**Hand-over after the customer visit: heavy-lift transport quadcopter**

The customer supplies and services work drones for forestry, mountain huts and power-line crews. It wants an electric four-rotor aircraft that carries tools and material where no vehicle gets through. It expects to take 300 a year.

What they need:

- Payload 40 kg, slung under the middle. Their release hook has an eye 12 mm thick for an 8 mm bolt.
- Ready to fly without load: 52 kg at most, batteries included.
- With full load, 12 minutes of hover with a fifth of the charge left.
- Greatest lift at least 1.5 times the fully loaded weight, for gusts.
- Take-off from a clearing 3 m square.
- Packed for the road with its blades on: 1,450 mm wide, 1,000 mm long and 900 mm high at most. The crew packs and unpacks it by hand, without tools.
- No single slip of a hand may let an arm give way in flight.
- Flying in rain and landing in wet grass.
- A forward view for the pilot, also at dusk.
- A depot technician must be able to replace a damaged arm with hand tools.

It must run on the battery pack they already stock, changed by hand:

- 66.6 V nominal, 80 V full, 30 Ah, 13.7 kg.
- 266 x 116 x 316 mm high, on feet 3 mm high. The plug overhangs one broad side by 51 mm and faces down.
- Each narrow side has a groove 48.6 mm wide and 8 mm deep, open at the bottom and closed 246 mm up. The pack may be carried there.

We have the usual shop of a light-aircraft and machinery maker: machining, sheet and tube work, finishing and assembly. Regular suppliers do plastics, rubber, castings, composites, printing and electronics.

# The design

**What 40 kg asks of four rotors**

The frame, covers, landing gear and electronics come to about 14.1 kg, the arms to 11.5, the rotors to 3.2, the blades to 1.8 and two packs to 27.4. That is 58.0 kg, so full load means 98.0 kg at take-off and 240 N a rotor.

I size the structure for these cases:

- Greatest lift: 430 N a rotor. Four give 1,720 N, 1.79 times the weight.
- Payload: 400 N at rest, about 720 N at greatest lift.
- Landing: 2 g on two legs, 960 N each.

**Propellers that fit the clearing**

Propellers of 1,219 mm stand 1,450 mm apart, so the aircraft covers 2,669 mm square. Hover takes about 13.3 N m at 2,120 rpm, or 2.95 kW a shaft. At 90% drive efficiency the four draw 13.1 kW.

A 1,000 mm propeller would need about 1.22 times the power for the same lift. Hover time would fall from 14.6 to 12.0 minutes, with no margin left.

The motors drive directly. A geared motor could be smaller, but it adds a gearbox that must survive rain and hard landings on every arm. A 120 mm outer-rotor motor with stator and magnets 22 mm long gives 13 N m continuously, 2% less than hover takes. Mine are 24 mm long, for 13 x 24 / 22 = 14.2 N m continuously and 24 N m at peak. Peak shaft power is 7.0 kW, about 117 A from the packs. At 60 rpm/V the motor itself then takes about 150 A, which is all that its speed controller is rated for.

**Two packs, upright in the middle**

One pack holds 2.0 kWh and gives about 9 minutes, even with the lighter aircraft. Three raise hover torque to about 15 N m, 7% over the motor's continuous rating. So there are two, in parallel, which stay 6% below it.

They stand between the nose and tail covers and lift straight out. Aluminium guides on the rails enter the packs' grooves, carry their weight and keep them upright, so the contacts carry none. A sprung plastic barb holds each pack down.

**Arms that pass each other when folded**

The hinges on one side lie 566 mm apart, but each arm reaches more than 625 mm beyond its hinge. With upright pins, front and rear arms would meet at one height. Folded straight down, they would reach the ground, since they start only 510 mm above it.

I roll each pin 20 degrees about its arm. The front arms swing back and up, the rear arms forward and down, through 138 degrees. Each tube snaps into a rubber-lined clip on the rail.

**The lock at the hinge**

Lift puts 430 x 0.625 = 269 N m on the split face. Pin and hook pull across its middle, and the rim 30 mm away pushes back: 269 x cos 20° / 0.030 = 8.4 kN. Even if the hook took all of it, the 6 mm catch pin would see 8,400 / (2 x 28.3) = 149 MPa in shear. The catch pin is hardened stainless steel with an eccentric waist, which is turned until the hook has no play.

The hook's face is square to the pull, so load can't open it. A sprung 4 mm safety pin enters the latch only when the hook is home. Opening takes two separate actions: pull the pin, then press the latch.

Hinge base and sleeve are milled from 7075. The latch is investment-cast in 420 stainless steel, which forms hook, spring cup and thumb tail in one pour.

**Arm tubes and motor pods**

The arms are standard 50 x 47 mm carbon tubes. At the sleeve's mouth they see 430 x 540 / 2,690 mm³ = 86 MPa. The same tube in aluminium would weigh about 0.4 kg instead of 0.23.

Motor mounts and controller saddles are sawn from extruded sections, then milled. Motor bases and bells are turned and milled. Each shaft runs in two sealed 6003 bearings.

A blade pulls 0.23 kg x 0.243 m x (293 rad/s)² = 4.8 kN at 2,800 rpm. A 12 mm steel bush takes this in double shear, 28 MPa at its threaded section. The blades are bought as balanced pairs.

**A bolted frame**

A welded frame would soften the 6061 beside its welds and pull the hinge faces out of line. I use sawn box rails, milled arm roots on tenons and dowelled cross members. One arm root serves all four corners, turned over.

The load beam is a folded 5052 channel under the rails. Its tabs see about 85 MPa at rest and 153 MPa at greatest lift. The lug has a 14 mm gap and an M8 bolt for the hook. The channel also houses the power distribution board.

The legs are bent 25.4 x 1.6 mm tube. A 960 N landing acts 106 mm from the socket's mouth: 102 N m / 670 mm³ = 152 MPa, without help from the braces.

Covers are moulded in ASA and arm clips in glass-filled nylon, which gives them bosses and ribs in one piece. Trays, decks and the beam's lid are laser-cut sheet, bent where needed.

**Leads through a moving joint**

Two power leads and a signal lead run from the board through root and hinge to each controller. Folding draws 85 mm of lead, so they lie coiled in the tube. A rubber seal grips them at the hinge base, which keeps the pull off the plug.

The arms have no fuses of their own, since a blown one would drop the aircraft. Each pack is fused.

**Building and repairing it**

The left frame side comes first, then cross members, right side, guides, clips, the open load beam and the skids. Hinge bases and arms follow, with the leads drawn through. Motor and controller are joined on the bench and go on together, since their phase leads have no plug. Propellers follow. The beam's lid closes once every plug is in; covers and packs come last.

For a damaged arm, the technician lifts motor and controller, unplugs the leads and takes out the hinge pin, with hex keys and small hand tools.

**Check against the brief**

- Payload 40 kg: to be tested. Lift suffices by calculation. The structure isn't shown to: the load beam's tabs see 153 MPa, and 5052-H32 may yield at about 160. They need thicker sheet, and a sum with notch and fatigue, before release. Hover needs 13.3 N m against a continuous rating of 14.2, which leaves only 6%, so motor temperature decides.
- Mass 52 kg: missed, about 58.0 kg. Held to 92 kg at take-off, it carries 34 kg. The packs are fixed, so all the rest would have to shed a fifth. Question to the customer: is about 58 kg acceptable?
- Hover 12 minutes: 4.0 kWh x 0.8 / 13.1 kW = 14.6 minutes by calculation; to be tested.
- Lift reserve 1.5: 1.79 by calculation in sea-level air; thrust to be tested. At 2,800 rpm it falls to 1.5 at about 1,800 m. Question to the customer: how high are the huts?
- Clearing 3 m: met, 2,669 mm.
- Packed size: met, about 1,270 x 890 x 815 mm of 1,450 x 1,000 x 900. The rear blades set the width, because they must turn 25 degrees outward to pass the front hinges.
- Packing without tools: met, but only friction holds the folded blades; the crew must strap each pair to its arm, with four hook-and-loop straps that aren't in the model yet.
- No single slip: met once the hook is home, by latch and safety pin. Missed for an arm that was never swung fully open: nothing locks it and no sensor reports it, and a safety pin let go too soon springs in without the latch, so the crew must check that each hook is home and its pin in. Each hinge needs two switches in series, one closed by the hook when home and one by the pin, and the motors must not start until all eight are closed; this takes four more leads. Still to be worked out are the switches' seats beside hook and pin, where rain gets in, and the leads' way through the seal in the hinge base.
- Rain: covers and beam are sealed with foam, speed controllers are potted and fasteners are stainless; to be tested.
- Wet grass: the feet hold the packs 305 mm above the ground; grip is to be tested.
- View at dusk: a camera with two lamps hangs under the nose; its range is to be tested.
- Arm replacement with hand tools: met, with a spare whose tube is already bonded into its sleeve.
- Stocked pack and hook: they fit, with 48 mm guides in 48.6 mm grooves and a 12 mm eye in a 14 mm gap. Each pack must give 98 A in hover and 235 A at peak; the customer must confirm that it can.
- 300 a year: the processes suit it, but shop hours for 1,200 arms a year are still to be worked out; not costed.

Two risks remain. The blades need the supplier's rating for 2,800 rpm and 430 N a pair, and a flutter test. The foam feet are moulded onto the legs, so a worn foot means a new leg.

The model that follows doesn't have the hinge switches and blade straps yet. I hold back its release until they are in, the beam's tabs are settled and the customer has answered on the mass, the packs' current and the huts' height.

design.py (build123d, millimetres) builds the pieces and their assembly, and ends with product, the parts list, where each made piece names the folder of its shop programs. Part 1 of 4:

FILE: design.py
"""Folding four-rotor transport aircraft for 40 kg. The nose points to -y, the aircraft's left is +x."""
from functools import cache
from math import asin, atan2, cos, degrees, hypot, radians, sin, tan, tau

from build123d import *


# ---- Layout
ARM_Z, MOTOR_R, PROP_D = 510, 1025, 1219
FOLD, ROLL = 138, 20  # the fold pins are rolled about the tube: front arms swing back and up, rear arms forward and down
# heading, roll of the hinge, hand of the rotor (1: anticlockwise from above), side of the body in x and in y
ARMS = {"FL": (-45, ROLL, 1, 1, -1), "RL": (45, 180 + ROLL, -1, 1, 1), "RR": (135, -ROLL, 1, -1, 1), "FR": (225, 180 - ROLL, -1, -1, -1)}
PROP_ANGLE = 87  # from the arm

# ---- Threads: pitch and clearance hole
PITCH = {3: 0.5, 4: 0.7, 5: 0.8, 6: 1.0, 8: 1.25, 10: 1.5}
CLEAR = {3: 3.4, 4: 4.5, 5: 5.5, 6: 6.6, 8: 8.4}

# ---- Centre frame
RAIL_X, RAIL_END, RAIL_W, RAIL_H, RAIL_WALL = 191, 168, 25.4, 63.5, 2
RAIL_OUT, RAIL_TOP, RAIL_UNDER = RAIL_X + RAIL_W / 2, ARM_Z + RAIL_H / 2, ARM_Z - RAIL_H / 2
ROOT_R, ROOT_W, ROOT_H, ROOT_IN, ROOT_BAR, FRAME_Y = 330, 64, 68, 164, 180, 290
FRAME_TOP, FRAME_UNDER = ARM_Z + ROOT_H / 2, ARM_Z - ROOT_H / 2
TENON_L, TENON_W, TENON_H, TENON_GROOVE = 60, 21.1, 59.2, (9.9, 4.2)
ROOT_POCKETS = [(175, 216, 48, 212), (114, 162, 30, 197)]  # y from, y to, height, floor x
ROOT_TAPS, ANTENNA_AT, ROOT_TAP_L, ROOT_WAY_L = [(192, 181), (206, 209), (170.5, 240)], (194, 198), 12, 44
CLIP_Y, CLIP_HOLES, RAIL_SCREW_Y, RAIL_SCREW_Z = 132, (15, 21), 160, 20
CROSS_T, CROSS_SCREW_Z, CROSS_DOWEL_Z, CROSS_BAYS, CROSS_PITCH = 15, (-27, -15, 15, 27), (-5, 5), 5, 58
CROSS_DOWEL, BASE_DOWEL, DOWEL_PRESS, DOWEL_SLIP = (5, 16), (3, 10), -0.03, 0.03  # diameter and length
CROSS_Y = FRAME_Y - CROSS_T / 2
DECK_T, DECK_HALF, DECK_SCREW_X, DECK_CORNER, DECK_END = 1.9, 178, 87, (168, 252), 312
DECK_TOP = FRAME_TOP + DECK_T
TRAY_T, TRAY_LIP, TRAY_SCREWS, TRAY_SCREW_Z = 1.52, 19, (-135, -45, 45, 135), 482

# ---- Battery bay
BAY_Y, PACK_PITCH = 16, 236
PACK_Y = (BAY_Y - PACK_PITCH / 2, BAY_Y + PACK_PITCH / 2)
PACK_W, PACK_T, PACK_Z, PACK_SEAM, PACK_LEDGE, PACK_TOP = 262, 116, 308, 590, 598, 624
GUIDE_W, GUIDE_H, GUIDE_HOLE = 48, 12, 12
GUIDE_DROP, GUIDE_TIP, GUIDE_WALL, GUIDE_FOOT, GUIDE_PLAY = 80, 123.5, 3, 5.5, 0.3
GUIDE_NOSE, GROOVE_FLARE = (3.5, 5, 10), (3, 4, 20)  # lead-ins of the tongue and of the pack's groove: in x, in y, height
PACK_LATCH_HOLES, PACK_LATCH_FOOT, BARB, BARB_RAKE = [(8, 14.5), (-8, 14.5)], 6, 3, 12  # from the pack's face
BEAM_W, BEAM_H, BEAM_T, BEAM_HALF, BEAM_SCREWS = 96, 52, 3.42, 132, (-2 * BAY_Y, 0, 2 * BAY_Y)
BEAM_Z = RAIL_UNDER - BEAM_T
NUT_BAR, NUT_PLATE = (20.637, 2 * (RAIL_END - TENON_L) - 0.5, 7.938), (9.525, 76, 4)
LID_T, LID_H, LID_SCREW = 1.9, 21, (115, 14)
LID_W, LID_TOP = BEAM_W + 2 * LID_T + 0.4, BEAM_Z + BEAM_H + 2 * LID_T
SOCKET_Y, SOCKET_SIZE, SOCKET_TOP, SOCKET_SCREW_X = 31, (100, 48), 574, 40
CONTACT_D, CONTACT_SLEEVE, CONTACT_L, CONTACT_RECESS, COLLAR_D = 8, 11, 19, 3, 15
PACK_PLUG, PLUG_DEPTH, PLUG_GAP, PLUG_FLOAT = (64, 18), 20, 2.5, 1
SOCKET_GASKET, END_SEAL_T, END_SEAL_X, END_SEAL_PRESS = (64, 24, 1), 8, 122, 1
BOARD_SIZE, BOARD_T, BOARD_LIFT = (220, 86), 2.0, 8
BOARD_Z = RAIL_UNDER + BOARD_LIFT
BOARD_HOLES = [(x, y) for x in (-104, 0, 104) for y in (-35, 35)]
TERMINAL_AT, TERMINAL_H, PLUG_AT, AUX_AT, LEAD_PITCH = (20, SOCKET_Y), 20, (84, 18), (104, 0), 7.5
PLUG_SIZE, AUX_SIZE, FEED_SIZE, DATA_SIZE, DATA_Y, AUX_LEAD = (28, 24, 13), (10, 14, 7), (10, 10, 7), (8, 12, 7), 12, 5
LEAD_Z = BOARD_Z + BOARD_T + PLUG_SIZE[2] / 2
LUG_SCREW, LUG_FLANGE, LUG_THROAT, LUG_DROP, LUG_R, LUG_GAP, LUG_CHEEK = 19, 8, 28, 46, 12, 14, 6

# ---- Covers: each facet is three points on the left half
COVER_WALL, COVER_Z, NOTCH_Y = 2.5, 495, 294
NOSE_Y, NOSE_BACK, TAIL_Y, TAIL_FRONT = -401, -184, 387, 230
NOSE_PLAN = [(48, NOSE_Y + 5), (122, -384), (150, -362), (178, -305), (178, NOSE_BACK)]
TAIL_PLAN = [(55, TAIL_Y), (142, 368), (177, 328), (177, TAIL_FRONT)]
NOSE_ROOF = [((67, -184, 615), (175, -184, 583), (70, -306, 606)),
             ((70, -306, 606), (172, -317, 574), (132, -377, 552)),
             ((70, -306, 606), (69, -392, 555), (132, -377, 552))]
RIDGE_PLAN = [(58, NOSE_Y), (120, -350), (120, NOSE_BACK)]
RIDGE_ROOF = [((0, -184, 648), (45, -184, 648), (40, -307, 645)),
              ((0, -307, 645), (40, -307, 645), (40, -398, 590)),
              ((52, -184, 648), (47, -307, 645), (67, -306, 606)),
              ((47, -307, 645), (48, -398, 590), (68, -398, 548))]
WING_R, RIDGE_R, VALLEY_R = 13, 15, 10
CORNER_R = 1.5  # inside the corners of the nose's back wall and of the tail's scoop; outside, one wall more
TAIL_ROOF = [((0, 230, 594), (175, 230, 594), (175, 328, 594)), ((0, 328, 594), (175, 328, 594), (55, 387, 579))]
SCOOP = (64, 276, 585)  # hand room behind the rear battery: half width, end, floor
COVER_BOSSES = [(x, y) for x in (-140, 140) for y in (250, 303)]
WINDOW_W, WINDOW_H, WINDOW_R, WINDOW_SCREW = 90, 77, 14, (20, 9)
SHUT_OFF = 3  # the windows' sides and the step in the rim lean so much, since the mould's halves shut on each other there
COVER_DRAFT, PILOT_HOLE, GASKET_W, GASKET_T = 2, 2.3, 6, 4
NOTCH_Z = DECK_TOP + 0.7 * GASKET_T

# ---- Folding joint: x runs along the arm from the split face, the pin stands at +y, the latch lies at -y
SPLIT_R, BASE_D, BASE_BORE, BASE_FLOOR, WAY_D, PILOT_D, FLANGE_PCD = 400, 64, 53, 8, 28, 33, 42
SEAL_D, SEAL_FREE, SEAL_L, POWER_LEAD, SIGNAL_LEAD, PHASE_LEAD = 30, 32, 8, 6.5, 4, 5
ARM_LEADS = [(1, POWER_LEAD, "red"), (0, SIGNAL_LEAD, "grey"), (-1, POWER_LEAD, "black")]
BASE_L, BASE_CHEEKS, PILOT_L, BASE_DOWEL_R, BASE_LIP, SLEEVE_LIP = SPLIT_R - ROOT_R, 54, 3, 28, 1.5, 3
PIN_AT, PIN_D, KNUCKLE_R, TONGUE_H, BUSH_D, BUSH_L, BUSH_FLANGE = (-10, 43), 10, 10, 36, 13, 14, (18, 1.5)
BUSH_BORE, PIN_FIT, PIN_L = PIN_D + 0.02, PIN_D - 0.03, BASE_D + 0.2  # the pin's screw seats on its end, and leaves the fork free
FORK_GAP, FORK_FLOOR = TONGUE_H + 2 * BUSH_FLANGE[1] + 0.2, BASE_D / 2 + 0.4
SLEEVE_D, SLEEVE_STEPS, SLEEVE_FLOOR, SLEEVE_SCREWS = 68, (14, 30, 58, 75, 85), 6, (26, 50)
TUBE_D, TUBE_BORE, TUBE_FIT = 50, 47, 0.1  # standard 50 x 47 carbon tube
LATCH_Y, LATCH_X, CATCH_X, SAFETY_X, LATCH_W, LATCH_FLOOR, LATCH_SWING, SPRING_X = -35, 13, -17, -30, 16, -28.5, 11, 39
CATCH_D, CATCH_JOURNAL, CATCH_THROW = 6, 7, 0.4
CATCH_THREAD = (4, 5, 1.5)  # size, depth, pitches of run-out: bottom-tapped, so that the pin is solid where the hook shears it
SAFETY_PIN, SAFETY_HOLE, SAFETY_STROKE = 4, 4.8, 4.5
HOOK_X, HOOK_STOCK, HOOK_FACE, HEEL_X, LATCH_TAIL, LATCH_BACK = CATCH_X - LATCH_X - CATCH_D / 2, 0.5, (-1.8, 2.5), -12, SLEEVE_STEPS[-1] - LATCH_X, -9.5
LATCH_NOSE = [(-41, 4), (-47, 4), (-58, -5.5), (-55, LATCH_BACK)]
LATCH_OUTLINE = [(HOOK_X + HOOK_STOCK, HOOK_FACE[1]), (HOOK_X - 1, HOOK_FACE[1]), *LATCH_NOSE, (LATCH_TAIL, LATCH_BACK), (LATCH_TAIL, -6.85), (7, -3.5), (7, 6),
                 (HEEL_X, 6), (HEEL_X, -CATCH_D / 2), (HOOK_X + HOOK_STOCK, -CATCH_D / 2)]
SPRING_D, SPRING_WIRE, SPRING_L, SPRING_FREE, SPRING_SEAT = 9, 0.9, 15, 22, -27  # 13 N shut, 22 N open
CLIP_T, FORK_R, FORK_SHIFT, FORK_TIPS, JAW_PAD_T, JAW_PAD_X, JAW_LIPS = 18, 30, 4.1, (24, 17), 8, (-6, 16), 46

# ---- Motor pod: x runs outward from the motor's axis, z up from the tube's
TUBE_END, MOUNT_X, MOUNT_R, MOUNT_TOP, MOUNT_WING, WING_T, MOUNT_STEP = 32, (-62, 50), 29.5, 33, 38, 4.5, -48
EAR_X, EAR_Y, EAR_Z, EAR_SCREWS, SLIT = (-38, 22), 8, -45, (-28, -8, 12), 2
MOUNT_FLATS, TWIST_X, CAP_SCREW_X = [(-44, -27), (-21, 3), (9, 34)], -53, 42
MOTOR_D, MOTOR_PCD, MOTOR_TAPS = 120, 77, (60, 120, 240, 300)
MOTOR_PILOT, MOTOR_FOOT = 40, MOUNT_TOP - 1.8
INLET_R, INLET_Y, INLET_W, INLET_H = 30, 5, 7.2, 12
STATOR_D, STATOR_BORE, STATOR_Z, STATOR_H, SLOTS, POLES = 111, 76, 58, 24, 36, 42
SHAFT_D, BEARING_D, BEARING_W, BEARING_Z, SHAFT_HEAD = 17, 35, 10, (43, 76), 24  # seats for 6003 bearings
BEARING_SEAT, SHAFT_SEAT = BEARING_D + 0.02, SHAFT_D + 0.01  # outer rings in retaining compound: they keep their play, and their hold when hot
RING_Z, RING_BORE = (51, 90), 116.4
RING_BREAK, RING_LEAD_IN = 0.3, 0.5  # chamfers on the flux ring's outside and bore
BELL_Z, BELL_TOP, BELL_VENTS = BEARING_Z[1] + BEARING_W, 100, 18
MOTOR_BASE_PILOT = [(MOTOR_PILOT / 2 - 0.5, MOTOR_FOOT), (MOTOR_PILOT / 2 - 0.04, MOTOR_FOOT + 0.5), (MOTOR_PILOT / 2 - 0.04, MOUNT_TOP)]
MOTOR_BASE_OUTLINE = [(42, MOUNT_TOP), (42, 37), (50, 39), (50, 47), (40, 47), (40, STATOR_Z), (STATOR_BORE / 2 - 0.03, STATOR_Z),
                      (STATOR_BORE / 2 - 0.03, STATOR_Z + STATOR_H - 0.5), (37.5, STATOR_Z + STATOR_H), (21, STATOR_Z + STATOR_H), (21, BELL_Z)]
BELL_OUTLINE = [(57.7, BELL_Z), (58.15, 86.5), (58.15, RING_Z[1]), (MOTOR_D / 2, RING_Z[1]), (MOTOR_D / 2, 95), (54, 99), (27, 99), (26, BELL_TOP)]
CLAMP_T, PLATE_T, CLAMP_W, POST_AT, POST_D, BLADE_AT, BLADE_T, EYE_R, SHIM_T, POST_SINK = 6, 6, 30, 13, 10, 38, 12, 19, 1, (9.6, 3)
BLADE_BUSH_D, BLADE_BUSH_SINK, BLADE_BUSH_SEAT, WAVE_GAP = 12, (17, 1.5), (12.06, 3), 0.7  # its counterbores in the clamp and in the plate
BLADE_Z = BELL_TOP + CLAMP_T + SHIM_T + BLADE_T / 2
PLATE_Z = BLADE_Z + BLADE_T / 2 + SHIM_T + WAVE_GAP
BLADE_FOLD = 180 - degrees(asin((EYE_R + POST_D / 2) / hypot(BLADE_AT - POST_AT, POST_AT))) - degrees(atan2(POST_AT, BLADE_AT - POST_AT))
# span from the bolt, y and z of the leading edge, y and z of the trailing edge, thickness, thickness at the edges
BLADE_ROWS = [(22, EYE_R, 0, -EYE_R, 0, BLADE_T, BLADE_T), (44, 19.5, 0.5, -22, -2.5, 11, 8.5), (68, 22, 3, -35, -12.5, 10, 3.8), (96, 26, 5.5, -52, -24, 9.4, 1.5),
              (130, 28, 7.5, -59, -26.5, 8.8, 1), (180, 28, 8, -56, -20.5, 8, 1), (250, 26, 8.5, -50, -11.5, 6.8, 1), (330, 24, 9, -44, -4.5, 5.6, 1),
              (410, 21, 9.5, -38, 0, 4.6, 1), (480, 18, 10, -33, 3, 3.7, 1), (528, 14, 10.5, -30, 5, 3, 1), (556, 9, 10.5, -28, 6, 2.4, 1),
              (PROP_D / 2 - BLADE_AT, -2, 9.5, -24, 7, 1.8, 1)]
ESC_X, ESC_W, ESC_Z, ESC_T, ESC_WALL, ESC_ROOF, FIN_ROOT, ESC_TOP, PHASE_Z, PHASE_PITCH, PHASE_HOLE = (-198, -64), 56, 28, 1.9, 2, 54, 57, 61, 42, 9, 7
ESC_SCREWS, CLINCH_HOLE = [(x, y) for x in (ESC_X[0] + 5, ESC_X[1] - 5) for y in (-23, 23)], 4.2
ESC_BOARD, ESC_PLUG_X = (ESC_ROOF - 4, 1.6), -99  # underside and thickness
ESC_FEET, SADDLE_X, SADDLE_TAPS, SLOT_X, SLOT_W = [(-57, -15), (-57, 15)], (-169, -102), [(-163, 17), (-108, -17)], (-156, -118), 30

# ---- Landing gear
SKID_X, SKID_Z, LEG_LEAN, LEG_SPLAY, LEG_D, LEG_WALL, LEG_BEND = 245, 20, 11, 20, 25.4, 1.6, 58
JOINER_Y, COLLAR_L, SPIGOT_R, SPIGOT_L, BEND_Y, FOOT_D, JOINER_SCREW = 210, 22, 11.05, 28, 259, 40, 12
LEG_TOP_Z, LEG_BOLT_Z, LEG_CUP_Z, LEG_CUP_W, LEG_FLANGE, LEG_LEAD_IN = 468, 450, 432, 35, 6, 0.5
BRACE_Z, BRACE_D, BRACE_WALL, BRACE_PIVOT, BRACE_END_L, BRACE_SEAT, BRACE_RING_H = 281, 15.875, 1.2, 26.5, 40, 15, 10
LEG_RUN = BEND_Y - JOINER_Y - COLLAR_L / 2

# ---- Avionics
CAMERA_AT, CAMERA_LAMP, CAMERA_EAR, BRACKET_SCREW = (0, -355, 429), 33.5, (17, 23), 8
CONTROLLER_Y, MAST_Y, MAST_H, MAST_BAR, MAST_SCREW, RADIO_AT, TRAY_WAY, TRAY_HOLE = -234, -300, 40, (19.05, 9.525), 5, (116, -222), 325, 8
DECK_WAY, DECK_HOLE, DECK_WAY_SIDES = (68, 240), 23, {-1: (1, -1), 1: (-1,)}

UP, DOWN, EAST, WEST, NORTH, SOUTH = (0, 0, 1), (0, 0, -1), (1, 0, 0), (-1, 0, 0), (0, 1, 0), (0, -1, 0)
BOTH = (1, -1)
ON, UNDER = (Align.CENTER, Align.CENTER, Align.MIN), (Align.CENTER, Align.CENTER, Align.MAX)


# ---------------------------------------------------------------- features
def at(point, out=UP):
    """A hole's mouth or a screw's seat; z points out of the work."""
    return Location(Plane(tuple(point), z_dir=tuple(out)))


def polar(r, angle):
    return r * cos(radians(angle)), r * sin(radians(angle))


def drill(mouths, d, depth):
    with Locations(*mouths):
        Cylinder(d / 2, depth, align=UNDER, mode=Mode.SUBTRACT)


def tap(mouths, size, depth, run_out=3):
    """A blind thread, with its core hole so many pitches deeper."""
    drill(mouths, size, depth)
    drill(mouths, round(size - PITCH[size] + 0.01, 1), depth + run_out * PITCH[size])


def ream(mouths, d, depth):
    """A blind reamed hole; a dowel stops on the step that the reamer leaves."""
    drill(mouths, d, depth)
    drill(mouths, round(d - 0.3, 1), depth + 0.6)


def round_mouth(part, d, r):
    """Rounds the edge where a bore leaves the face x = 0."""
    fillet([e for e in part.edges().filter_by(GeomType.CIRCLE) if abs(e.radius - d / 2) < 0.01 and abs(e.arc_center.X) < 0.01], r)


def seams(part, *bodies):
    """The part's edges along which these bodies meet."""
    return [e for e in part.edges() if max(body.shell().distance_to(e @ 0.5) for body in bodies) < 0.01]


def lead_in(mouths, d, size=0.5):
    with Locations(*mouths):
        Cone(d / 2 - 0.1, d / 2 + size, size + 0.1, align=UNDER, mode=Mode.SUBTRACT)


def block(x, y, z, mode=Mode.ADD):
    with Locations((sum(x) / 2, sum(y) / 2, sum(z) / 2)):
        Box(abs(x[1] - x[0]), abs(y[1] - y[0]), abs(z[1] - z[0]), mode=mode)


def panel(u, v, r=0, mode=Mode.ADD):
    with Locations((sum(u) / 2, sum(v) / 2)):
        size = abs(u[1] - u[0]), abs(v[1] - v[0])
        RectangleRounded(*size, r, mode=mode) if r else Rectangle(*size, mode=mode)


def disc(centre, r, mode=Mode.ADD):
    with Locations(centre):
        Circle(r, mode=mode)


def outline(points, mode=Mode.ADD):
    turn = sum(a[0] * b[1] - a[1] * b[0] for a, b in zip(points, [*points[1:], points[0]]))
    Polygon(*(points if turn > 0 else points[::-1]), align=None, mode=mode)


def round_off(sketch, corners, r):
    """Fillets the sketch's corners that lie nearest to these points."""
    fillet([sketch.vertices().sort_by_distance((*c, 0))[0] for c in corners], r)


def corners(sketch):
    """The sketch's vertices at which its outline kinks."""
    def kinks(vertex):
        a, b = (e.tangent_at(end) for e in sketch.edges() for end in (0, 1) if (e @ end - Vector(vertex)).length < 0.001)
        return a.cross(b).length > 0.01

    return sketch.vertices().filter_by(kinks)


def belt(circles):
    """The outline of a belt round circles (x, y, r), listed anticlockwise."""
    points = []
    for (x, y, r), (u, v, s) in zip(circles, [*circles[1:], circles[0]]):
        side = degrees(atan2(v - y, u - x)) - 90 + degrees(asin((r - s) / hypot(u - x, v - y)))
        points += [(x + polar(r, side)[0], y + polar(r, side)[1]), (u + polar(s, side)[0], v + polar(s, side)[1])]
    with BuildLine() as line:
        for k, (x, y, r) in enumerate(circles):
            end, start, after = points[2 * k - 1], points[2 * k], points[2 * k + 1]
            a, b = (degrees(atan2(p[1] - y, p[0] - x)) for p in (end, start))
            if (b - a) % 360 > 0.01:
                CenterArc((x, y), r, a, (b - a) % 360)
            Line(start, after)
    make_face(line.edges())


def turned(profile):
    """Revolves (r, z) about z."""
    with BuildSketch(Plane.XZ) as section:
        outline(profile)
    revolve(section.sketch, Axis.Z)


def channel(width, height, t, half):
    """A bent U along x with its underside on z = 0; the inner radius is one thickness."""
    with BuildSketch(Plane.YZ) as section:
        panel((-width / 2, width / 2), (0, 2 * height), 2 * t)
        panel((t - width / 2, width / 2 - t), (t, 2 * height), t, Mode.SUBTRACT)
        panel((-width, width), (height, 3 * height), mode=Mode.SUBTRACT)
    extrude(section.sketch, half, both=True)


def both_sides(half):
    return [*half, *((-x, y) for x, y in half[::-1])]


def other_hand(part, plane=Plane.XZ):
    with BuildPart() as mirrored:
        add(part)
        mirror(about=plane, mode=Mode.REPLACE)
    return mirrored.part


def each(places, seats):
    return [place * seat for place in (places.values() if isinstance(places, dict) else places) for seat in seats]


def spot(place, x=0, y=0, z=0):
    return (place * Pos(x, y, z)).position


def way(place, x=0, y=0, z=0):
    return (spot(place, x, y, z) - place.position).normalized()


# ---------------------------------------------------------------- places
ARM = {n: Pos(0, 0, ARM_Z) * Rot(0, 0, a[0]) for n, a in ARMS.items()}
HINGE = {n: ARM[n] * Pos(SPLIT_R, 0, 0) * Rot(a[1], 0, 0) for n, a in ARMS.items()}
POD = {n: ARM[n] * Pos(MOTOR_R, 0, 0) for n in ARMS}
ROTOR = {n: POD[n] * Rot(0, 0, PROP_ANGLE) for n in ARMS}
BLADE = {(n, k): ROTOR[n] * Rot(0, 0, 180 * k) * Pos(BLADE_AT, 0, BLADE_Z) for n in ARMS for k in (0, 1)}
CORNER = {n: Pos(0, 0, ARM_Z) * Rot(180 * (a[4] < 0), 180 * (a[3] < 0), 0) for n, a in ARMS.items()}
END = {-1: Rot(0, 0, 180), 1: Rot(0, 0, 0)}  # nose, tail
PACK = [Pos(0, PACK_Y[0], 0), Pos(0, PACK_Y[1], 0) * Rot(0, 0, 180)]
BAY = Pos(0, BAY_Y, 0)
BOARD = BAY * Pos(0, 0, BOARD_Z)


def fork_centre():
    """Where a folded tube crosses its clip, and the slope on which it swings in."""
    folded = HINGE["FL"] * Pos(*PIN_AT) * Rot(0, 0, FOLD) * Pos(-PIN_AT[0], -PIN_AT[1])
    start, along, swing = folded.position, way(folded, x=1), way(folded, y=-1)
    crossing = start + along * ((CLIP_Y - start.Y) / along.Y)
    return (round(crossing.X - RAIL_OUT, 1), round(crossing.Z - ARM_Z, 1)), round(degrees(atan2(swing.Z, swing.X)))


FORK_AT, FORK_SLOPE = fork_centre()
FORK = Pos(*FORK_AT) * Rot(0, 0, FORK_SLOPE)


def leg_place(sx, sy):
    """At the leg's lower end: x along the skid, y up in the plane of the legs."""
    along, up = Vector(0, sy, 0), Vector(-sx * sin(radians(LEG_LEAN)), 0, cos(radians(LEG_LEAN)))
    return Location(Plane((sx * SKID_X, sy * (JOINER_Y + COLLAR_L / 2), SKID_Z), along, along.cross(up)))


LEG = {n: leg_place(*a[3:]) for n, a in ARMS.items()}
LEG_KNEE = Vector(LEG_RUN, LEG_BEND) + Vector(*polar(LEG_BEND, LEG_SPLAY))
LEG_WAY = Vector(*polar(1, 90 + LEG_SPLAY))


def leg_length(z):
    """From the end of the bend up to that height."""
    return ((z - SKID_Z) / cos(radians(LEG_LEAN)) - LEG_KNEE.Y) / LEG_WAY.Y


def on_leg(name, z):
    return spot(LEG[name], *(LEG_KNEE + LEG_WAY * leg_length(z)))


def leg_axis(name):
    return way(LEG[name], *LEG_WAY)


def leg_bolt(name):
    side = leg_axis(name).cross(Vector(UP)).normalized()
    side *= 1 if side.X * ARMS[name][3] > 0 else -1
    return at(on_leg(name, LEG_BOLT_Z) + side * (LEG_CUP_W / 2), side)


def brace_places(name):
    """The clamp on the leg, and the fork that is pinned to its lug."""
    up, inward = leg_axis(name), Vector(-ARMS[name][3], 0, 0)
    clamp = Location(Plane(on_leg(name, BRACE_Z), (inward - up * inward.dot(up)).normalized(), up * ARMS[name][3] * ARMS[name][4]))
    return clamp, Location(Plane(spot(clamp, x=BRACE_PIVOT) - inward * 5.5, way(clamp, y=1), inward))


BRACE = {n: brace_places(n) for n in ARMS}
BRACE_L = round(2 * (BRACE["RL"][1].position.X - BRACE_SEAT), 1) - 0.2


# ---------------------------------------------------------------- centre frame
ROOT_FACE = Location(Plane(polar(ROOT_R, 45), (-1, 1, 0), (1, 1, 0)))
ROOT_FACE_TAPS = [ROOT_FACE * Pos(*polar(FLANGE_PCD / 2, 45 + 90 * k + s * ROLL)) for k in range(4) for s in BOTH]
ROOT_FACE_DOWELS = [ROOT_FACE * Pos(*polar(BASE_DOWEL_R, 270 + s * ROLL)) for s in BOTH]  # one for a left arm, one for a right
CLIP_SCREWS = [(a * CLIP_HOLES[0], b * CLIP_HOLES[1]) for a in BOTH for b in BOTH]
TENON_TAPS = [(CLIP_Y + y, z) for y, z in CLIP_SCREWS] + [(RAIL_SCREW_Y, s * RAIL_SCREW_Z) for s in BOTH]
TENON_X = (RAIL_OUT - RAIL_WALL - TENON_W, RAIL_OUT - RAIL_WALL)


def make_arm_root():
    """One piece for all four corners: it is turned over from one to the next."""
    near, far = (spot(ROOT_FACE, x=s * ROOT_W / 2) for s in (-1, 1))
    armpit = (ROOT_BAR, far.Y - far.X + ROOT_BAR)
    with BuildPart() as root:
        with BuildSketch() as plan:
            outline([(ROOT_IN, RAIL_END), (near.X - near.Y + RAIL_END, RAIL_END), (near.X, near.Y), (far.X, far.Y), armpit, (ROOT_BAR, FRAME_Y), (ROOT_IN, FRAME_Y)])
            round_off(plan, [armpit], 7)
        extrude(amount=ROOT_H / 2, both=True)
        block(TENON_X, (RAIL_END - TENON_L, RAIL_END), (-TENON_H / 2, TENON_H / 2))
        chamfer(root.faces().sort_by(Axis.Y)[0].edges().filter_by(Axis.Z), 1)
        for s in BOTH:  # a battery guide's nut plate lies against the end of the upper groove
            with BuildSketch(Plane.XY.offset(s * TENON_H / 2)):
                panel((RAIL_X - TENON_GROOVE[0] / 2, RAIL_X + TENON_GROOVE[0] / 2), (RAIL_END - TENON_L - 8, (PACK_PITCH + NUT_PLATE[1]) / 2 + 2.3), 3.4)
            extrude(amount=-s * TENON_GROOVE[1], mode=Mode.SUBTRACT)
        for y0, y1, height, floor in ROOT_POCKETS:
            with BuildSketch(Plane.YZ.offset(floor)):
                panel((y0, y1), (-height / 2, height / 2), 6.5)
            extrude(amount=ROOT_IN - floor, mode=Mode.SUBTRACT)
        drill([ROOT_FACE], WAY_D, ROOT_WAY_L)
        drill([ROOT_FACE], PILOT_D, PILOT_L + 0.5)
        lead_in([ROOT_FACE], PILOT_D)
        tap(ROOT_FACE_TAPS, 6, 14)
        ream(ROOT_FACE_DOWELS, BASE_DOWEL[0] + DOWEL_PRESS, BASE_DOWEL[1] / 2)
        for s in BOTH:
            tap([at((x, y, s * ROOT_H / 2), (0, 0, s)) for x, y in ROOT_TAPS], 5, ROOT_TAP_L)
            tap([at((*ANTENNA_AT, s * ROOT_H / 2), (0, 0, s))], 8, ROOT_TAP_L)
            tap([at((*DECK_CORNER, s * ROOT_H / 2), (0, 0, s))], 4, ROOT_TAP_L)
        drill([at((TENON_X[1], y, z), EAST) for y, z in TENON_TAPS], 5, TENON_W)
        for heights, d in ((CROSS_SCREW_Z, CLEAR[6]), (CROSS_DOWEL_Z, CROSS_DOWEL[0] + DOWEL_SLIP)):
            drill([at((ROOT_BAR, CROSS_Y, z), EAST) for z in heights], d, ROOT_BAR - ROOT_IN)
    return root.part


RAIL_SIDE_HOLES = [(s * y, z) for y, z in TENON_TAPS for s in BOTH]
RAIL_TOP_HOLES = [y + s * GUIDE_HOLE for y in PACK_Y for s in BOTH]


def make_side_rail():
    with BuildPart() as rail:
        with BuildSketch(Plane.XZ):
            RectangleRounded(RAIL_W, RAIL_H, RAIL_WALL)
            Rectangle(RAIL_W - 2 * RAIL_WALL, RAIL_H - 2 * RAIL_WALL, mode=Mode.SUBTRACT)
        extrude(amount=RAIL_END, both=True)
        drill([at((RAIL_W / 2, y, z), EAST) for y, z in RAIL_SIDE_HOLES], CLEAR[5], RAIL_W)
        drill([at((0, y, RAIL_H / 2)) for y in RAIL_TOP_HOLES], CLEAR[4], 4)
        drill([at((0, BAY_Y + y, -RAIL_H / 2), DOWN) for y in BEAM_SCREWS], CLEAR[5], 4)
    return rail.part


NUT_BAR_TAPS = [at((0, y, NUT_BAR[2] / 2)) for y in sorted({s * (BAY_Y + y) for y in BEAM_SCREWS for s in BOTH})]  # both fit either way round
NUT_PLATE_TAPS = [at((0, a * BAY_Y + b * GUIDE_HOLE, NUT_PLATE[2] / 2)) for a in BOTH for b in BOTH]


def make_nut_bar():
    """Fills the rail's floor from tenon to tenon, which locates it, and spreads the payload."""
    with BuildPart() as bar:
        Box(*NUT_BAR)
        drill(NUT_BAR_TAPS, 5, NUT_BAR[2])
    return bar.part


def make_guide_nut_plate():
    with BuildPart() as plate:
        Box(*NUT_PLATE)
        drill(NUT_PLATE_TAPS, 4, NUT_PLATE[2])
    return plate.part


CROSS_END_TAPS, CROSS_END_DOWELS = ([at((s * ROOT_IN, 0, z), (s, 0, 0)) for s in BOTH for z in heights] for heights in (CROSS_SCREW_Z, CROSS_DOWEL_Z))
CROSS_TOP_TAPS = [at((s * DECK_SCREW_X, 0, ROOT_H / 2)) for s in BOTH]
CROSS_FACE_TAPS = [at((x, CROSS_T / 2, TRAY_SCREW_Z - ARM_Z), NORTH) for x in TRAY_SCREWS]


def make_cross_member():
    with BuildPart() as member:
        Box(2 * ROOT_IN, CROSS_T, ROOT_H)
        with BuildSketch(Plane.XZ):
            with GridLocations(CROSS_PITCH, 1, CROSS_BAYS, 1):
                RectangleRounded(CROSS_PITCH - 10, 46, 10)
        extrude(amount=CROSS_T, both=True, mode=Mode.SUBTRACT)
        tap(CROSS_END_TAPS, 6, 16)
        drill(CROSS_END_DOWELS, CROSS_DOWEL[0] + DOWEL_PRESS, CROSS_DOWEL[1] / 2)
        tap(CROSS_TOP_TAPS, 4, 9)
        drill(CROSS_FACE_TAPS, 4, CROSS_T)
    return member.part


GASKET_Y = {-1: -NOSE_BACK - 2, 1: TAIL_FRONT}


def deck_plan(end):
    """Outline and holes (x, y, d) of the deck at that end, with y toward that end."""
    pack_face = end * PACK_Y[end > 0] + PACK_T / 2
    with BuildSketch() as plan:
        outline(both_sides([(125, pack_face + 2), (DECK_HALF, GASKET_Y[end] - 2), (DECK_HALF, FRAME_Y), (148, DECK_END)]))
        fillet(plan.vertices(), 4)
    holes = [(s * DECK_CORNER[0], DECK_CORNER[1], CLEAR[4]) for s in BOTH] + [(s * DECK_SCREW_X, CROSS_Y, CLEAR[4]) for s in BOTH]
    holes += [(x, y, 5.2) for x, y in COVER_BOSSES] + [(s * DECK_WAY[0], DECK_WAY[1], DECK_HOLE) for s in DECK_WAY_SIDES[end]]
    holes += [(x, pack_face + y, CLEAR[4]) for x, y in PACK_LATCH_HOLES]
    return plan.sketch, holes + [(s * MAST_SCREW, -MAST_Y, CLEAR[4]) for s in BOTH if end < 0]


def deck(end):
    plan, holes = deck_plan(end)
    with BuildPart() as plate:
        extrude(plan, DECK_T)
        for x, y, d in holes:
            drill([at((x, y, DECK_T))], d, DECK_T)
    return plate.part


def make_front_deck():
    return deck(-1)


def make_rear_deck():
    return deck(1)


def tray_plan(end):
    """Outline and holes (x, y, d) of the flat part of a tray, with y toward its end."""
    half = [(x, abs(y)) for x, y in ([RIDGE_PLAN[0], *NOSE_PLAN[1:-1]] if end < 0 else TAIL_PLAN[:-1])]
    holes = [(s * WINDOW_SCREW[0], half[0][1] - WINDOW_SCREW[1], 3.2) for s in BOTH]
    holes += [(0, -CAMERA_AT[1] + s * BRACKET_SCREW, CLEAR[3]) for s in BOTH if end < 0] + [(0, TRAY_WAY, TRAY_HOLE)] * (end < 0)
    with BuildSketch() as plan:
        outline(both_sides([*half, (half[-1][0], FRAME_Y + 2 * TRAY_T)]))
        round_off(plan, both_sides(half), 10)
    return plan.sketch, holes


def tray(end):
    plan, holes = tray_plan(end)
    with BuildPart() as sheet:
        extrude(plan, -TRAY_T)
        for x, y, d in holes:
            drill([at((x, y, 0))], d, TRAY_T)
        with BuildSketch(Plane.YZ):
            panel((FRAME_Y, FRAME_Y + 20), (-2 * TRAY_LIP, 0), 2 * TRAY_T)
            panel((FRAME_Y + TRAY_T, FRAME_Y + 20), (-2 * TRAY_LIP, -TRAY_T), TRAY_T, Mode.SUBTRACT)
            panel((FRAME_Y, FRAME_Y + 2 * TRAY_T), (-TRAY_LIP, 0), mode=Mode.INTERSECT)
        extrude(amount=plan.bounding_box().max.X, both=True)
        drill([at((x, FRAME_Y + TRAY_T, TRAY_SCREW_Z - COVER_Z), NORTH) for x in TRAY_SCREWS], CLEAR[4], TRAY_T)
    return sheet.part


def make_nose_tray():
    return tray(-1)


def make_tail_tray():
    return tray(1)


# ---------------------------------------------------------------- covers
def plan_facets(half):
    """Drafted walls on a plan that runs from the tip of a cover back to its inner end."""
    walls, points = [], [(0, half[0][1]), *half, (0, half[-1][1])]
    middle = Vector(0, (half[0][1] + half[-1][1]) / 2)
    for a, b in zip(points, points[1:]):
        a, b = Vector(*a), Vector(*b)
        inward = (b - a).cross(Vector(UP)).normalized()
        inward *= 1 if inward.dot(middle - a) > 0 else -1
        low = Vector(0, 0, COVER_Z)
        walls.append((a + low, b + low, a + low + Vector(0, 0, 100) + inward * 100 * tan(radians(COVER_DRAFT))))
    return walls


def faceted(plan, roof, radius, inset, longer=0):
    """A convex body under the facets, with all edges rounded, and set in from them by inset."""
    plan = [*plan[:-1], (plan[-1][0], plan[-1][1] + longer)]
    centre = Vector(0, (plan[0][1] + plan[-1][1]) / 2, COVER_Z + 20)
    with BuildPart() as body:
        block((-250, 250), (centre.Y - 200, centre.Y + 200), (COVER_Z - 30, COVER_Z + 200))
        for facet in plan_facets(plan) + roof:
            a, b, c = (Vector(p) for p in facet)
            out = (b - a).cross(c - a).normalized()
            out *= 1 if out.dot(a - centre) > 0 else -1
            for s in BOTH if abs(out.X) > 1e-6 else (1,):
                normal = Vector(s * out.X, out.Y, out.Z)
                split(bisect_by=Plane(Vector(s * a.X, a.Y, a.Z) - normal * radius, z_dir=normal), keep=Keep.BOTTOM)
        offset(amount=radius - inset, kind=Kind.ARC)
        split(bisect_by=Plane.XY.offset(COVER_Z - 20 - inset), keep=Keep.TOP)
    return body.part


def hand_scoop(inset):
    half, back, floor = SCOOP
    with BuildPart() as scoop:
        with BuildSketch(Plane.XY.offset(floor - inset)):
            panel((-half + 14 - inset / 2, half - 14 + inset / 2), (TAIL_FRONT - 40, back - 14 + inset / 2), 14)
        extrude(amount=20, taper=-55)
        fillet(scoop.faces().sort_by(Axis.Z)[0].edges(), CORNER_R + inset)
    return scoop.part


@cache
def cover_body(end, inset):
    with BuildPart() as body:
        if end < 0:
            wing, ridge = faceted(NOSE_PLAN, NOSE_ROOF, WING_R, inset, 30), faceted(RIDGE_PLAN, RIDGE_ROOF, RIDGE_R, inset, 30)
            add([wing, ridge])
            split(bisect_by=Plane((0, NOSE_BACK - inset, NOTCH_Z), z_dir=(0, *polar(1, COVER_DRAFT))), keep=Keep.BOTTOM)
            fillet([e for e in seams(body, wing, ridge) if (e @ 0.5).Z > COVER_Z - 19], VALLEY_R + inset)
            back = body.faces().sort_by(Axis.Y)[-1]
            fillet([e for e in back.edges() if (e @ 0.5).Z > COVER_Z - 19], CORNER_R + COVER_WALL - inset)
        else:
            shell, scoop = faceted(TAIL_PLAN, TAIL_ROOF, 8, inset), hand_scoop(inset)
            add(shell)
            add(scoop, mode=Mode.SUBTRACT)
            fillet(seams(body, shell, scoop), CORNER_R + COVER_WALL - inset)
    return body.part


def window_outline(gap):
    lean = (WINDOW_H + gap) * tan(radians(SHUT_OFF))
    with BuildSketch(Plane.XZ) as shape:
        half = WINDOW_W / 2 + gap
        outline([(-half, 0), (half, 0), (half - lean, WINDOW_H + gap), (lean - half, WINDOW_H + gap)])
        fillet(shape.vertices().group_by(Axis.Y)[-1], WINDOW_R + gap)
    return shape.sketch


@cache
def cover_openings(end):
    """What lies under the rim: the open bottom, the step over the frame, and the window."""
    tip, lean = NOSE_Y if end < 0 else TAIL_Y, (NOTCH_Z - COVER_Z) * tan(radians(SHUT_OFF))
    with BuildPart() as room:
        with BuildSketch(Plane.YZ):
            outline([(end * y, z) for y, z in [(100, 420), (480, 420), (480, COVER_Z), (NOTCH_Y + lean, COVER_Z), (NOTCH_Y, NOTCH_Z), (100, NOTCH_Z)]])
        extrude(amount=260, both=True)
        extrude(Pos(0, tip - end * 16, COVER_Z) * window_outline(0.3), 90, dir=(0, end, 0))
    return room.part


@cache
def cover_bosses(end):
    with BuildPart() as bosses:
        for x, y in COVER_BOSSES:
            roof = min(p.Z for p, _ in cover_body(end, 0).find_intersection_points(Axis((x, end * y, DECK_TOP), UP)) if p.Z > DECK_TOP)
            depth = round(roof - DECK_TOP - 4.5, 1)
            with Locations((x, end * y, DECK_TOP)):
                Cone(4.8, 5.35, 60, align=ON)
                Cone(2.05, 2.05 - depth * tan(radians(0.52)), depth, align=ON, mode=Mode.SUBTRACT)
        add(cover_body(end, COVER_WALL / 2), mode=Mode.INTERSECT)
    return bosses.part


def cover(end):
    with BuildPart() as shell:
        add(cover_body(end, 0))
        add(cover_body(end, COVER_WALL), mode=Mode.SUBTRACT)
        add(cover_openings(end), mode=Mode.SUBTRACT)
        add(cover_bosses(end))
    return shell.part


def make_nose_cover():
    return cover(-1)


def make_tail_cover():
    return cover(1)


def cover_gasket(end):
    """Stuck on its deck under the cover's rim, which squeezes it by 30%; y points toward that end."""
    with BuildPart() as gasket:
        with BuildSketch():
            panel((-DECK_HALF, DECK_HALF), (GASKET_Y[end], DECK_END), 3)
            panel((GASKET_W - DECK_HALF, DECK_HALF - GASKET_W), (GASKET_Y[end] + GASKET_W, DECK_END), 6, Mode.SUBTRACT)
            panel((-ROOT_BAR, ROOT_BAR), (FRAME_Y - 2, DECK_END), mode=Mode.SUBTRACT)
        extrude(amount=GASKET_T)
    return gasket.part


def make_nose_gasket():
    return cover_gasket(-1)


def make_tail_gasket():
    return cover_gasket(1)


def make_window():
    """Stands on its tray; y points into the cover."""
    lean = WINDOW_H * tan(radians(COVER_DRAFT))
    with BuildPart() as window:
        with BuildSketch(Plane.YZ):
            outline([(-0.5, 0), (14, 0), (13.9, 3), (4, 3), (3.6, 3.5), (2.8, WINDOW_H), (lean - 1.9, WINDOW_H)])
        extrude(amount=WINDOW_W, both=True)
        extrude(window_outline(0), 20, both=True, mode=Mode.INTERSECT)
        with Locations(*[(s * WINDOW_SCREW[0], WINDOW_SCREW[1], 0) for s in BOTH]):
            Cone(3.2, 3, 9, align=ON)
            Cylinder(PILOT_HOLE / 2, 9, align=ON, mode=Mode.SUBTRACT)
    return window.part


# ---------------------------------------------------------------- battery bay
BEAM_HOLES = [(s * RAIL_X, y, CLEAR[5]) for s in BOTH for y in BEAM_SCREWS] + [(a * LUG_SCREW, b * LUG_SCREW, CLEAR[5]) for a in BOTH for b in BOTH]
BEAM_TAB, BEAM_DRAINS = 40, [(s * (END_SEAL_X - 5), 0, 4) for s in BOTH]
BEAM_RELIEF = 8  # radius at the roots of the tabs, which carry the payload in bending
SOCKET_COLLARS = (-TERMINAL_AT[0], 0, TERMINAL_AT[0])
LID_HOLES = [(a * SOCKET_SCREW_X, b * SOCKET_Y, CLEAR[4]) for a in BOTH for b in BOTH] + [(x, s * SOCKET_Y, COLLAR_D + 1) for x in SOCKET_COLLARS for s in BOTH]


def lid_screws(y, z):
    return [at((a * LID_SCREW[0], b * y, z), (0, b, 0)) for a in BOTH for b in BOTH]


BEAM_SIDE_TAPS = lid_screws(BEAM_W / 2, LID_TOP - BEAM_Z - LID_SCREW[1])


def beam_web():
    """The beam's floor runs on under both rails."""
    with BuildSketch() as web:
        RectangleRounded(2 * RAIL_OUT, 2 * BEAM_TAB, 4)
        with GridLocations(2 * (BEAM_HALF + BEAM_RELIEF), 2 * BEAM_TAB, 2, 2):
            Circle(BEAM_RELIEF, mode=Mode.SUBTRACT)
    return web.sketch


def make_load_beam():
    with BuildPart() as beam:
        channel(BEAM_W, BEAM_H, BEAM_T, BEAM_HALF)
        extrude(beam_web(), BEAM_T)
        for x, y, d in BEAM_HOLES + BEAM_DRAINS + [(x, y, 3) for x, y in BOARD_HOLES]:
            drill([at((x, y, BEAM_T))], d, BEAM_T)
        drill(BEAM_SIDE_TAPS, 3, BEAM_T)
    return beam.part


def make_beam_lid():
    """Lies on its back here."""
    with BuildPart() as lid:
        channel(LID_W, LID_H, LID_T, BEAM_HALF)
        for x, y, d in LID_HOLES:
            drill([at((x, y, LID_T))], d, LID_T)
        drill(lid_screws(LID_W / 2, LID_SCREW[1]), CLEAR[3], LID_T)
    return lid.part


def end_seal(upper):
    """Half of the wall that shuts an end of the beam: x runs across the beam, y up from the leads. Drawn a little wider and higher than its room."""
    half, floor, rim, roof = BEAM_W / 2 - BEAM_T + END_SEAL_PRESS, RAIL_UNDER - LEAD_Z, BEAM_Z + BEAM_H - LEAD_Z, LID_TOP - LID_T - LEAD_Z
    with BuildPart() as seal:
        with BuildSketch():
            if upper:
                panel((-half, half), (-END_SEAL_PRESS, roof))
            else:
                panel((-half, half), (floor, rim), BEAM_T)
                panel((-half, half), (END_SEAL_PRESS, rim), mode=Mode.SUBTRACT)
            for x, d in [(0, AUX_LEAD), *((s * PLUG_AT[1] + k * LEAD_PITCH, d) for s in BOTH for k, d, _ in ARM_LEADS)]:
                disc((x, 0), d / 2, Mode.SUBTRACT)
        extrude(amount=END_SEAL_T)
    return seal.part


def make_beam_end_seal():
    return end_seal(False)


def make_lid_end_seal():
    return end_seal(True)


def make_load_lug():
    half = LUG_GAP / 2 + LUG_CHEEK
    with BuildPart() as lug:
        with BuildSketch():
            RectangleRounded(2 * LUG_SCREW + 12, 2 * LUG_SCREW + 12, 6)
        extrude(amount=-LUG_FLANGE)
        with BuildSketch(Plane.YZ):
            panel((-LUG_R, LUG_R), (-LUG_DROP, -LUG_FLANGE))
            disc((0, -LUG_DROP), LUG_R)
        extrude(amount=half, both=True)
        block((-LUG_GAP / 2, LUG_GAP / 2), (-LUG_R, LUG_R), (-LUG_DROP - LUG_R, -LUG_THROAT), Mode.SUBTRACT)
        drill([at((half, 0, -LUG_DROP), EAST)], CLEAR[8], 2 * half)
        drill([at((a * LUG_SCREW, b * LUG_SCREW, 0)) for a in BOTH for b in BOTH], 5, LUG_FLANGE)
    return lug.part


ARM_PLUGS = [Pos(a[3] * PLUG_AT[0], a[4] * PLUG_AT[1], BOARD_T) * END[a[3]] for a in ARMS.values()]
TERMINALS = [Pos(a * TERMINAL_AT[0], b * TERMINAL_AT[1], BOARD_T) for b in END for a in BOTH]
DATA_PLUGS = [END[s] * Pos(0, DATA_Y, BOARD_T) * Rot(0, 0, 90) for s in END]
PLUG_PINS, PLUG_PIN_D = [(-4, s * LEAD_PITCH) for s in BOTH], 6  # plus, on the key's side in every plug, and minus


def make_distribution_board():
    with BuildPart() as board:
        Box(*BOARD_SIZE, BOARD_T, align=ON)
        drill([at((x, y, BOARD_T)) for x, y in BOARD_HOLES], 3.2, BOARD_T)
        drill(each(ARM_PLUGS, [Pos(*pin) for pin in PLUG_PINS]), PLUG_PIN_D, BOARD_T)
        drill(TERMINALS, CONTACT_D, BOARD_T)
    return board.part


GUIDE_RECESS, GUIDE_SEATS = ((136, 170), (3, 20), 1), [at((RAIL_X, s * GUIDE_HOLE, GUIDE_FOOT)) for s in BOTH]
GUIDE_NOSE_END = PACK_W / 2 + 1


@cache
def guide_section():
    """A hollow bracket, stiff against the pack's swing, between the tongue and the foot on the rail."""
    back, rail, (lead, _, high), knee = GUIDE_TIP + GUIDE_WALL, RAIL_X - RAIL_W / 2, GUIDE_NOSE, -24
    with BuildSketch() as section:
        outline([(GUIDE_TIP, -GUIDE_DROP), (back, -GUIDE_DROP), (back, knee), (rail - 2, 0), (RAIL_OUT, 0), (RAIL_OUT, GUIDE_H), (RAIL_OUT - GUIDE_WALL, GUIDE_H),
                 (RAIL_OUT - GUIDE_WALL, GUIDE_FOOT), (rail + 6, GUIDE_FOOT), (rail + 3, GUIDE_H), (GUIDE_TIP + lead, GUIDE_H), (GUIDE_TIP, GUIDE_H - high)])
        ceiling = GUIDE_H - GUIDE_WALL
        room = [(back, knee + GUIDE_WALL), (rail, 4), (rail, ceiling), (back + 2.5, ceiling), (back, GUIDE_H - high)]
        outline(room, Mode.SUBTRACT)
        round_off(section, room, 1.5)
    return section.sketch

def make_battery_guide():
    """Lies on the rail. Its tapered nose finds the pack's groove and carries the pack; its long tongue keeps the pack upright."""
    (_, lead, high), (x, y, depth), half = GUIDE_NOSE, GUIDE_RECESS, GUIDE_W / 2
    with BuildPart() as guide:
        extrude(Plane.XZ * guide_section(), half, both=True)
        with BuildSketch(Plane.YZ.offset(GUIDE_TIP)):
            for s in BOTH:
                outline([(s * half, GUIDE_H - high), (s * half, GUIDE_H), (s * (half - lead), GUIDE_H)])
        extrude(amount=GUIDE_NOSE_END - GUIDE_TIP, mode=Mode.SUBTRACT)
        with BuildSketch(Plane.XY.offset(GUIDE_H)):
            for s in BOTH:
                panel(x, (s * y[0], s * y[1]), 5)
        extrude(amount=-depth, mode=Mode.SUBTRACT)
        drill(GUIDE_SEATS, CLEAR[4], GUIDE_FOOT)
    return guide.part


BARB_Z, BARB_SWING, BARB_SLOPE, LEAF_HALF, GUARD_X = round(PACK_LEDGE - DECK_TOP + 1, 1), 5, tan(radians(BARB_RAKE)), 13, (15, 20)
LEAF_OUTLINE = [(1, 0), (6, 0), (6, PACK_LATCH_FOOT), (4, PACK_LATCH_FOOT + 3), (4, BARB_Z + 6.5), (10, BARB_Z + 13), (8, BARB_Z + 14.5), (1, BARB_Z + 7),
                (-BARB, BARB_Z + 0.4), (-BARB, BARB_Z - BARB * BARB_SLOPE), (1, BARB_Z + BARB_SLOPE)]
GUARD_OUTLINE = [(1, 0), (21, 0), (21, PACK_LATCH_FOOT), (13, BARB_Z + 18), (10, BARB_Z + 18), (1, BARB_Z + 8)]
PACK_LATCH_SEATS = [at((x, y, PACK_LATCH_FOOT)) for x, y in PACK_LATCH_HOLES]


def make_battery_latch():
    """Stands on its deck; y points away from the pack's face. The raked barb pulls itself in under load, and two taller guards steer the pack past the leaf."""
    with BuildPart() as latch:
        block((-GUARD_X[1], GUARD_X[1]), (GUARD_OUTLINE[0][0], GUARD_OUTLINE[1][0]), (0, PACK_LATCH_FOOT))
        with BuildSketch(Plane.YZ):
            outline(LEAF_OUTLINE)
        extrude(amount=LEAF_HALF, both=True)
        with BuildSketch(Plane.YZ.offset(GUARD_X[0]), Plane.YZ.offset(-GUARD_X[1])):
            outline(GUARD_OUTLINE)
        extrude(amount=GUARD_X[1] - GUARD_X[0])
        drill(PACK_LATCH_SEATS, CLEAR[4], PACK_LATCH_FOOT)
    return latch.part


def make_battery_case():
    """The pack's ribbed body; its plug end is +y."""
    with BuildPart() as case:
        with BuildSketch(Plane.XY.offset(PACK_Z)):
            RectangleRounded(PACK_W, PACK_T, 4)
        extrude(amount=PACK_SEAM - PACK_Z)
        with BuildSketch(Plane.XY.offset(PACK_Z + 8)):
            with GridLocations(19, PACK_T, 13, 2):
                Rectangle(7, 9)
        extrude(amount=RAIL_TOP - PACK_Z - 14, mode=Mode.SUBTRACT)
        floor, half, (deeper, wider, high) = GUIDE_TIP - 0.5, GUIDE_W / 2 + GUIDE_PLAY, GROOVE_FLARE
        for s in BOTH:
            block((s * floor, s * PACK_W), (-half, half), (PACK_Z, RAIL_TOP + GUIDE_H), Mode.SUBTRACT)
            for z, x, y in ((PACK_Z, floor - deeper, half + wider), (PACK_Z + high, floor, half)):
                with BuildSketch(Plane.XY.offset(z)):
                    panel((s * x, s * PACK_W), (-y, y))
            loft(mode=Mode.SUBTRACT)
        with Locations(*[(a * 112, b * 40, PACK_Z) for a in BOTH for b in BOTH]):
            Box(28, 22, 3, align=UNDER)
    return case.part


PACK_PLUG_AT = Pos(0, PACK_PITCH / 2 - SOCKET_Y, SOCKET_TOP - PLUG_DEPTH)
SOCKET_CONTACTS = [Pos(s * TERMINAL_AT[0], 0) for s in BOTH]
PACK_CONTACTS = each([PACK_PLUG_AT * Pos(0, 0, CONTACT_RECESS)], SOCKET_CONTACTS)
SOCKET_H, SOCKET_FLOOR = SOCKET_TOP - LID_TOP, SOCKET_TOP - LID_TOP - PLUG_DEPTH - PLUG_GAP
DATA_RIB, DATA_PINS, DATA_PIN = (12, 14), [(a * 2, b * 3) for a in BOTH for b in BOTH], (1.5, 9)  # the data pins are the last to meet and the first to part


def make_battery_contact():
    """A sprung sleeve that floats in the pack's plug, sunk out of a finger's reach."""
    with BuildPart() as sleeve:
        Cylinder(CONTACT_SLEEVE / 2, CONTACT_L, align=ON)
        drill([at((0, 0, 0), DOWN)], CONTACT_D + 0.03, CONTACT_L - 2)
        lead_in([at((0, 0, 0), DOWN)], CONTACT_D + 0.03)
    return sleeve.part


def make_socket_contact():
    """A pin, potted in the socket. Its tail plugs into the board when the lid goes on."""
    top, tip, r = SOCKET_H - CONTACT_RECESS, BOARD_Z + BOARD_T + 6 - LID_TOP, CONTACT_D / 2
    with BuildPart() as contact:
        turned(solid_of([(r - 1, tip), (r, tip + 1.5), (r, top - 1.5), (r - 1, top)]))
    return contact.part


def make_battery_head():
    """Handle, switch, management board and plug."""
    with BuildPart() as head:
        with BuildSketch(Plane.XY.offset(PACK_SEAM)):
            RectangleRounded(PACK_W + 4, PACK_T, 10)
        extrude(amount=12)
        extrude(head.faces().sort_by(Axis.Z)[-1], 8, taper=35)
        with BuildSketch(Plane.XZ):
            outline(both_sides([(PACK_W / 2 - 5, PACK_SEAM + 18), (PACK_W / 2 - 16, PACK_TOP), (96, PACK_TOP), (90, PACK_TOP - 3)]))
        extrude(amount=44, both=True)
        for y in ((-44.5, -14), (10, 44.5)):
            with BuildSketch(Plane.XZ.offset(-y[0])):
                outline(both_sides([(80, PACK_SEAM + 20), (98, PACK_TOP + 1)]))
            extrude(amount=y[0] - y[1], mode=Mode.SUBTRACT)
        with BuildSketch(Plane.XY.offset(PACK_SEAM + 6)):
            RectangleRounded(150, 64, 10)
        extrude(amount=16, mode=Mode.SUBTRACT)
        with BuildSketch(Plane.YZ):
            outline([(y - PACK_T / 2, z) for y, z in ((0, PACK_LEDGE), (5, PACK_LEDGE - 5 * BARB_SLOPE), (5, PACK_TOP), (0, PACK_TOP))])
        extrude(amount=LEAF_HALF + 2, both=True, mode=Mode.SUBTRACT)
        drill([at((a * (PACK_W / 2 - 8), b * (PACK_T / 2 - 10), PACK_TOP)) for a in BOTH for b in BOTH], 6, 18)  # wells of its screws
        for s in BOTH:
            with BuildSketch(Plane.YZ.offset(s * (PACK_W / 2 + 2))):
                outline(both_sides([(34, PACK_SEAM + 8), (24, PACK_SEAM + 18)]))
            extrude(amount=-s * 6, mode=Mode.SUBTRACT)
        plug = PACK_PITCH / 2 - SOCKET_Y
        with BuildSketch(Plane.YZ):
            outline([(PACK_T / 2, SOCKET_TOP + PLUG_GAP), (plug + 22, SOCKET_TOP + PLUG_GAP), (plug + 22, 592), (plug + 14, 598), (PACK_T / 2 + 8, 598), (PACK_T / 2 - 6, 608), (PACK_T / 2 - 6, PACK_SEAM), (PACK_T / 2, PACK_SEAM)])
        extrude(amount=52, both=True)
        with Locations(PACK_PLUG_AT):
            Box(*PACK_PLUG, PLUG_DEPTH + PLUG_GAP, align=ON)
            Box(DATA_RIB[0] + 2 * PLUG_FLOAT, PACK_PLUG[1], DATA_RIB[1], align=ON, mode=Mode.SUBTRACT)
            with Locations(*[(x, y, DATA_RIB[1]) for x, y in DATA_PINS]):
                Cylinder(DATA_PIN[0] / 2, DATA_PIN[1], align=UNDER)
        drill(PACK_CONTACTS, CONTACT_D + 2 * PLUG_FLOAT, CONTACT_RECESS)
        drill(each(PACK_CONTACTS, [Pos(0, 0, CONTACT_L)]), CONTACT_SLEEVE + 2 * PLUG_FLOAT, CONTACT_L)
        with Locations(*[(x, plug, 598) for x in (-30, 0, 30)]):
            Cylinder(7, 2, align=ON)
    return head.part


def make_battery_socket():
    """A rib with the data contacts parts the two poles, and each pole's well drains to both sides."""
    well = [size + 2 * PLUG_FLOAT for size in PACK_PLUG]
    with BuildPart() as socket:
        with BuildSketch():
            RectangleRounded(*SOCKET_SIZE, 6)
        extrude(amount=SOCKET_H, taper=3)
        with Locations((0, 0, SOCKET_FLOOR)):
            Box(*well, SOCKET_H, align=ON, mode=Mode.SUBTRACT)
            Box(DATA_RIB[0], well[1], DATA_RIB[1], align=ON)
            with Locations(*SOCKET_CONTACTS):
                Box(14, SOCKET_SIZE[1], 4, mode=Mode.SUBTRACT)
        chamfer(socket.faces().sort_by(Axis.Z)[-1].inner_wires()[0].edges(), 2)
        drill([at((x, y, SOCKET_FLOOR + DATA_RIB[1])) for x, y in DATA_PINS], DATA_PIN[0] + 1.5 * PLUG_FLOAT, DATA_PIN[1])
        drill([at((s * SOCKET_SCREW_X, 0, 0), DOWN) for s in BOTH], 4, 10)
        with BuildSketch():
            SlotOverall(SOCKET_GASKET[0] + 4, SOCKET_GASKET[1] + 4)
        extrude(amount=0.8 * SOCKET_GASKET[2], mode=Mode.SUBTRACT)
        with Locations(*[(x, 0, SOCKET_GASKET[2]) for x in SOCKET_COLLARS]):
            Cylinder(COLLAR_D / 2, 6, align=UNDER)
        drill([place * Pos(0, 0, SOCKET_FLOOR) for place in SOCKET_CONTACTS], CONTACT_D, SOCKET_H)
    return socket.part


def make_socket_gasket():
    with BuildPart() as gasket:
        with BuildSketch():
            SlotOverall(*SOCKET_GASKET[:2])
            for x in SOCKET_COLLARS:
                disc((x, 0), COLLAR_D / 2 + 0.2, Mode.SUBTRACT)
        extrude(amount=SOCKET_GASKET[2])
    return gasket.part


# ---------------------------------------------------------------- folding joint
def teardrop(d):
    """A hinge half's section, drawn out to the cheeks of the latch."""
    return [(0, 0, d / 2), (LATCH_Y + 1, 11, 7), (LATCH_Y + 1, -11, 7)]


BASE_SCREWS = [at((BASE_FLOOR - BASE_L, *polar(FLANGE_PCD / 2, 45 + 90 * k)), EAST) for k in range(4)]
DOWEL_L, DOWEL_HOLE, DOWEL_SEAT, LATCH_BORE, SPRING_CUP = 30, 6 + DOWEL_PRESS, 9.6, 6 + DOWEL_SLIP, 9.6
CATCH_AT, SAFETY_AT, BASE_DOWEL_MOUTH = (CATCH_X, LATCH_Y + CATCH_THROW), (SAFETY_X, LATCH_Y), at((-BASE_L, 0, BASE_DOWEL_R), WEST)
DRAIN_X, DRAIN_Z, DRAIN_SEAT = -59, BASE_D / 2 - 0.5, 8.4
DRAIN_SCREWS = [at((DRAIN_X, 0, s * DRAIN_Z), (0, 0, s)) for s in BOTH]


def cheek_seat(centre, side=1):
    drill([at((*centre, side * 40), (0, 0, side))], DOWEL_SEAT, 40 - DOWEL_L / 2)
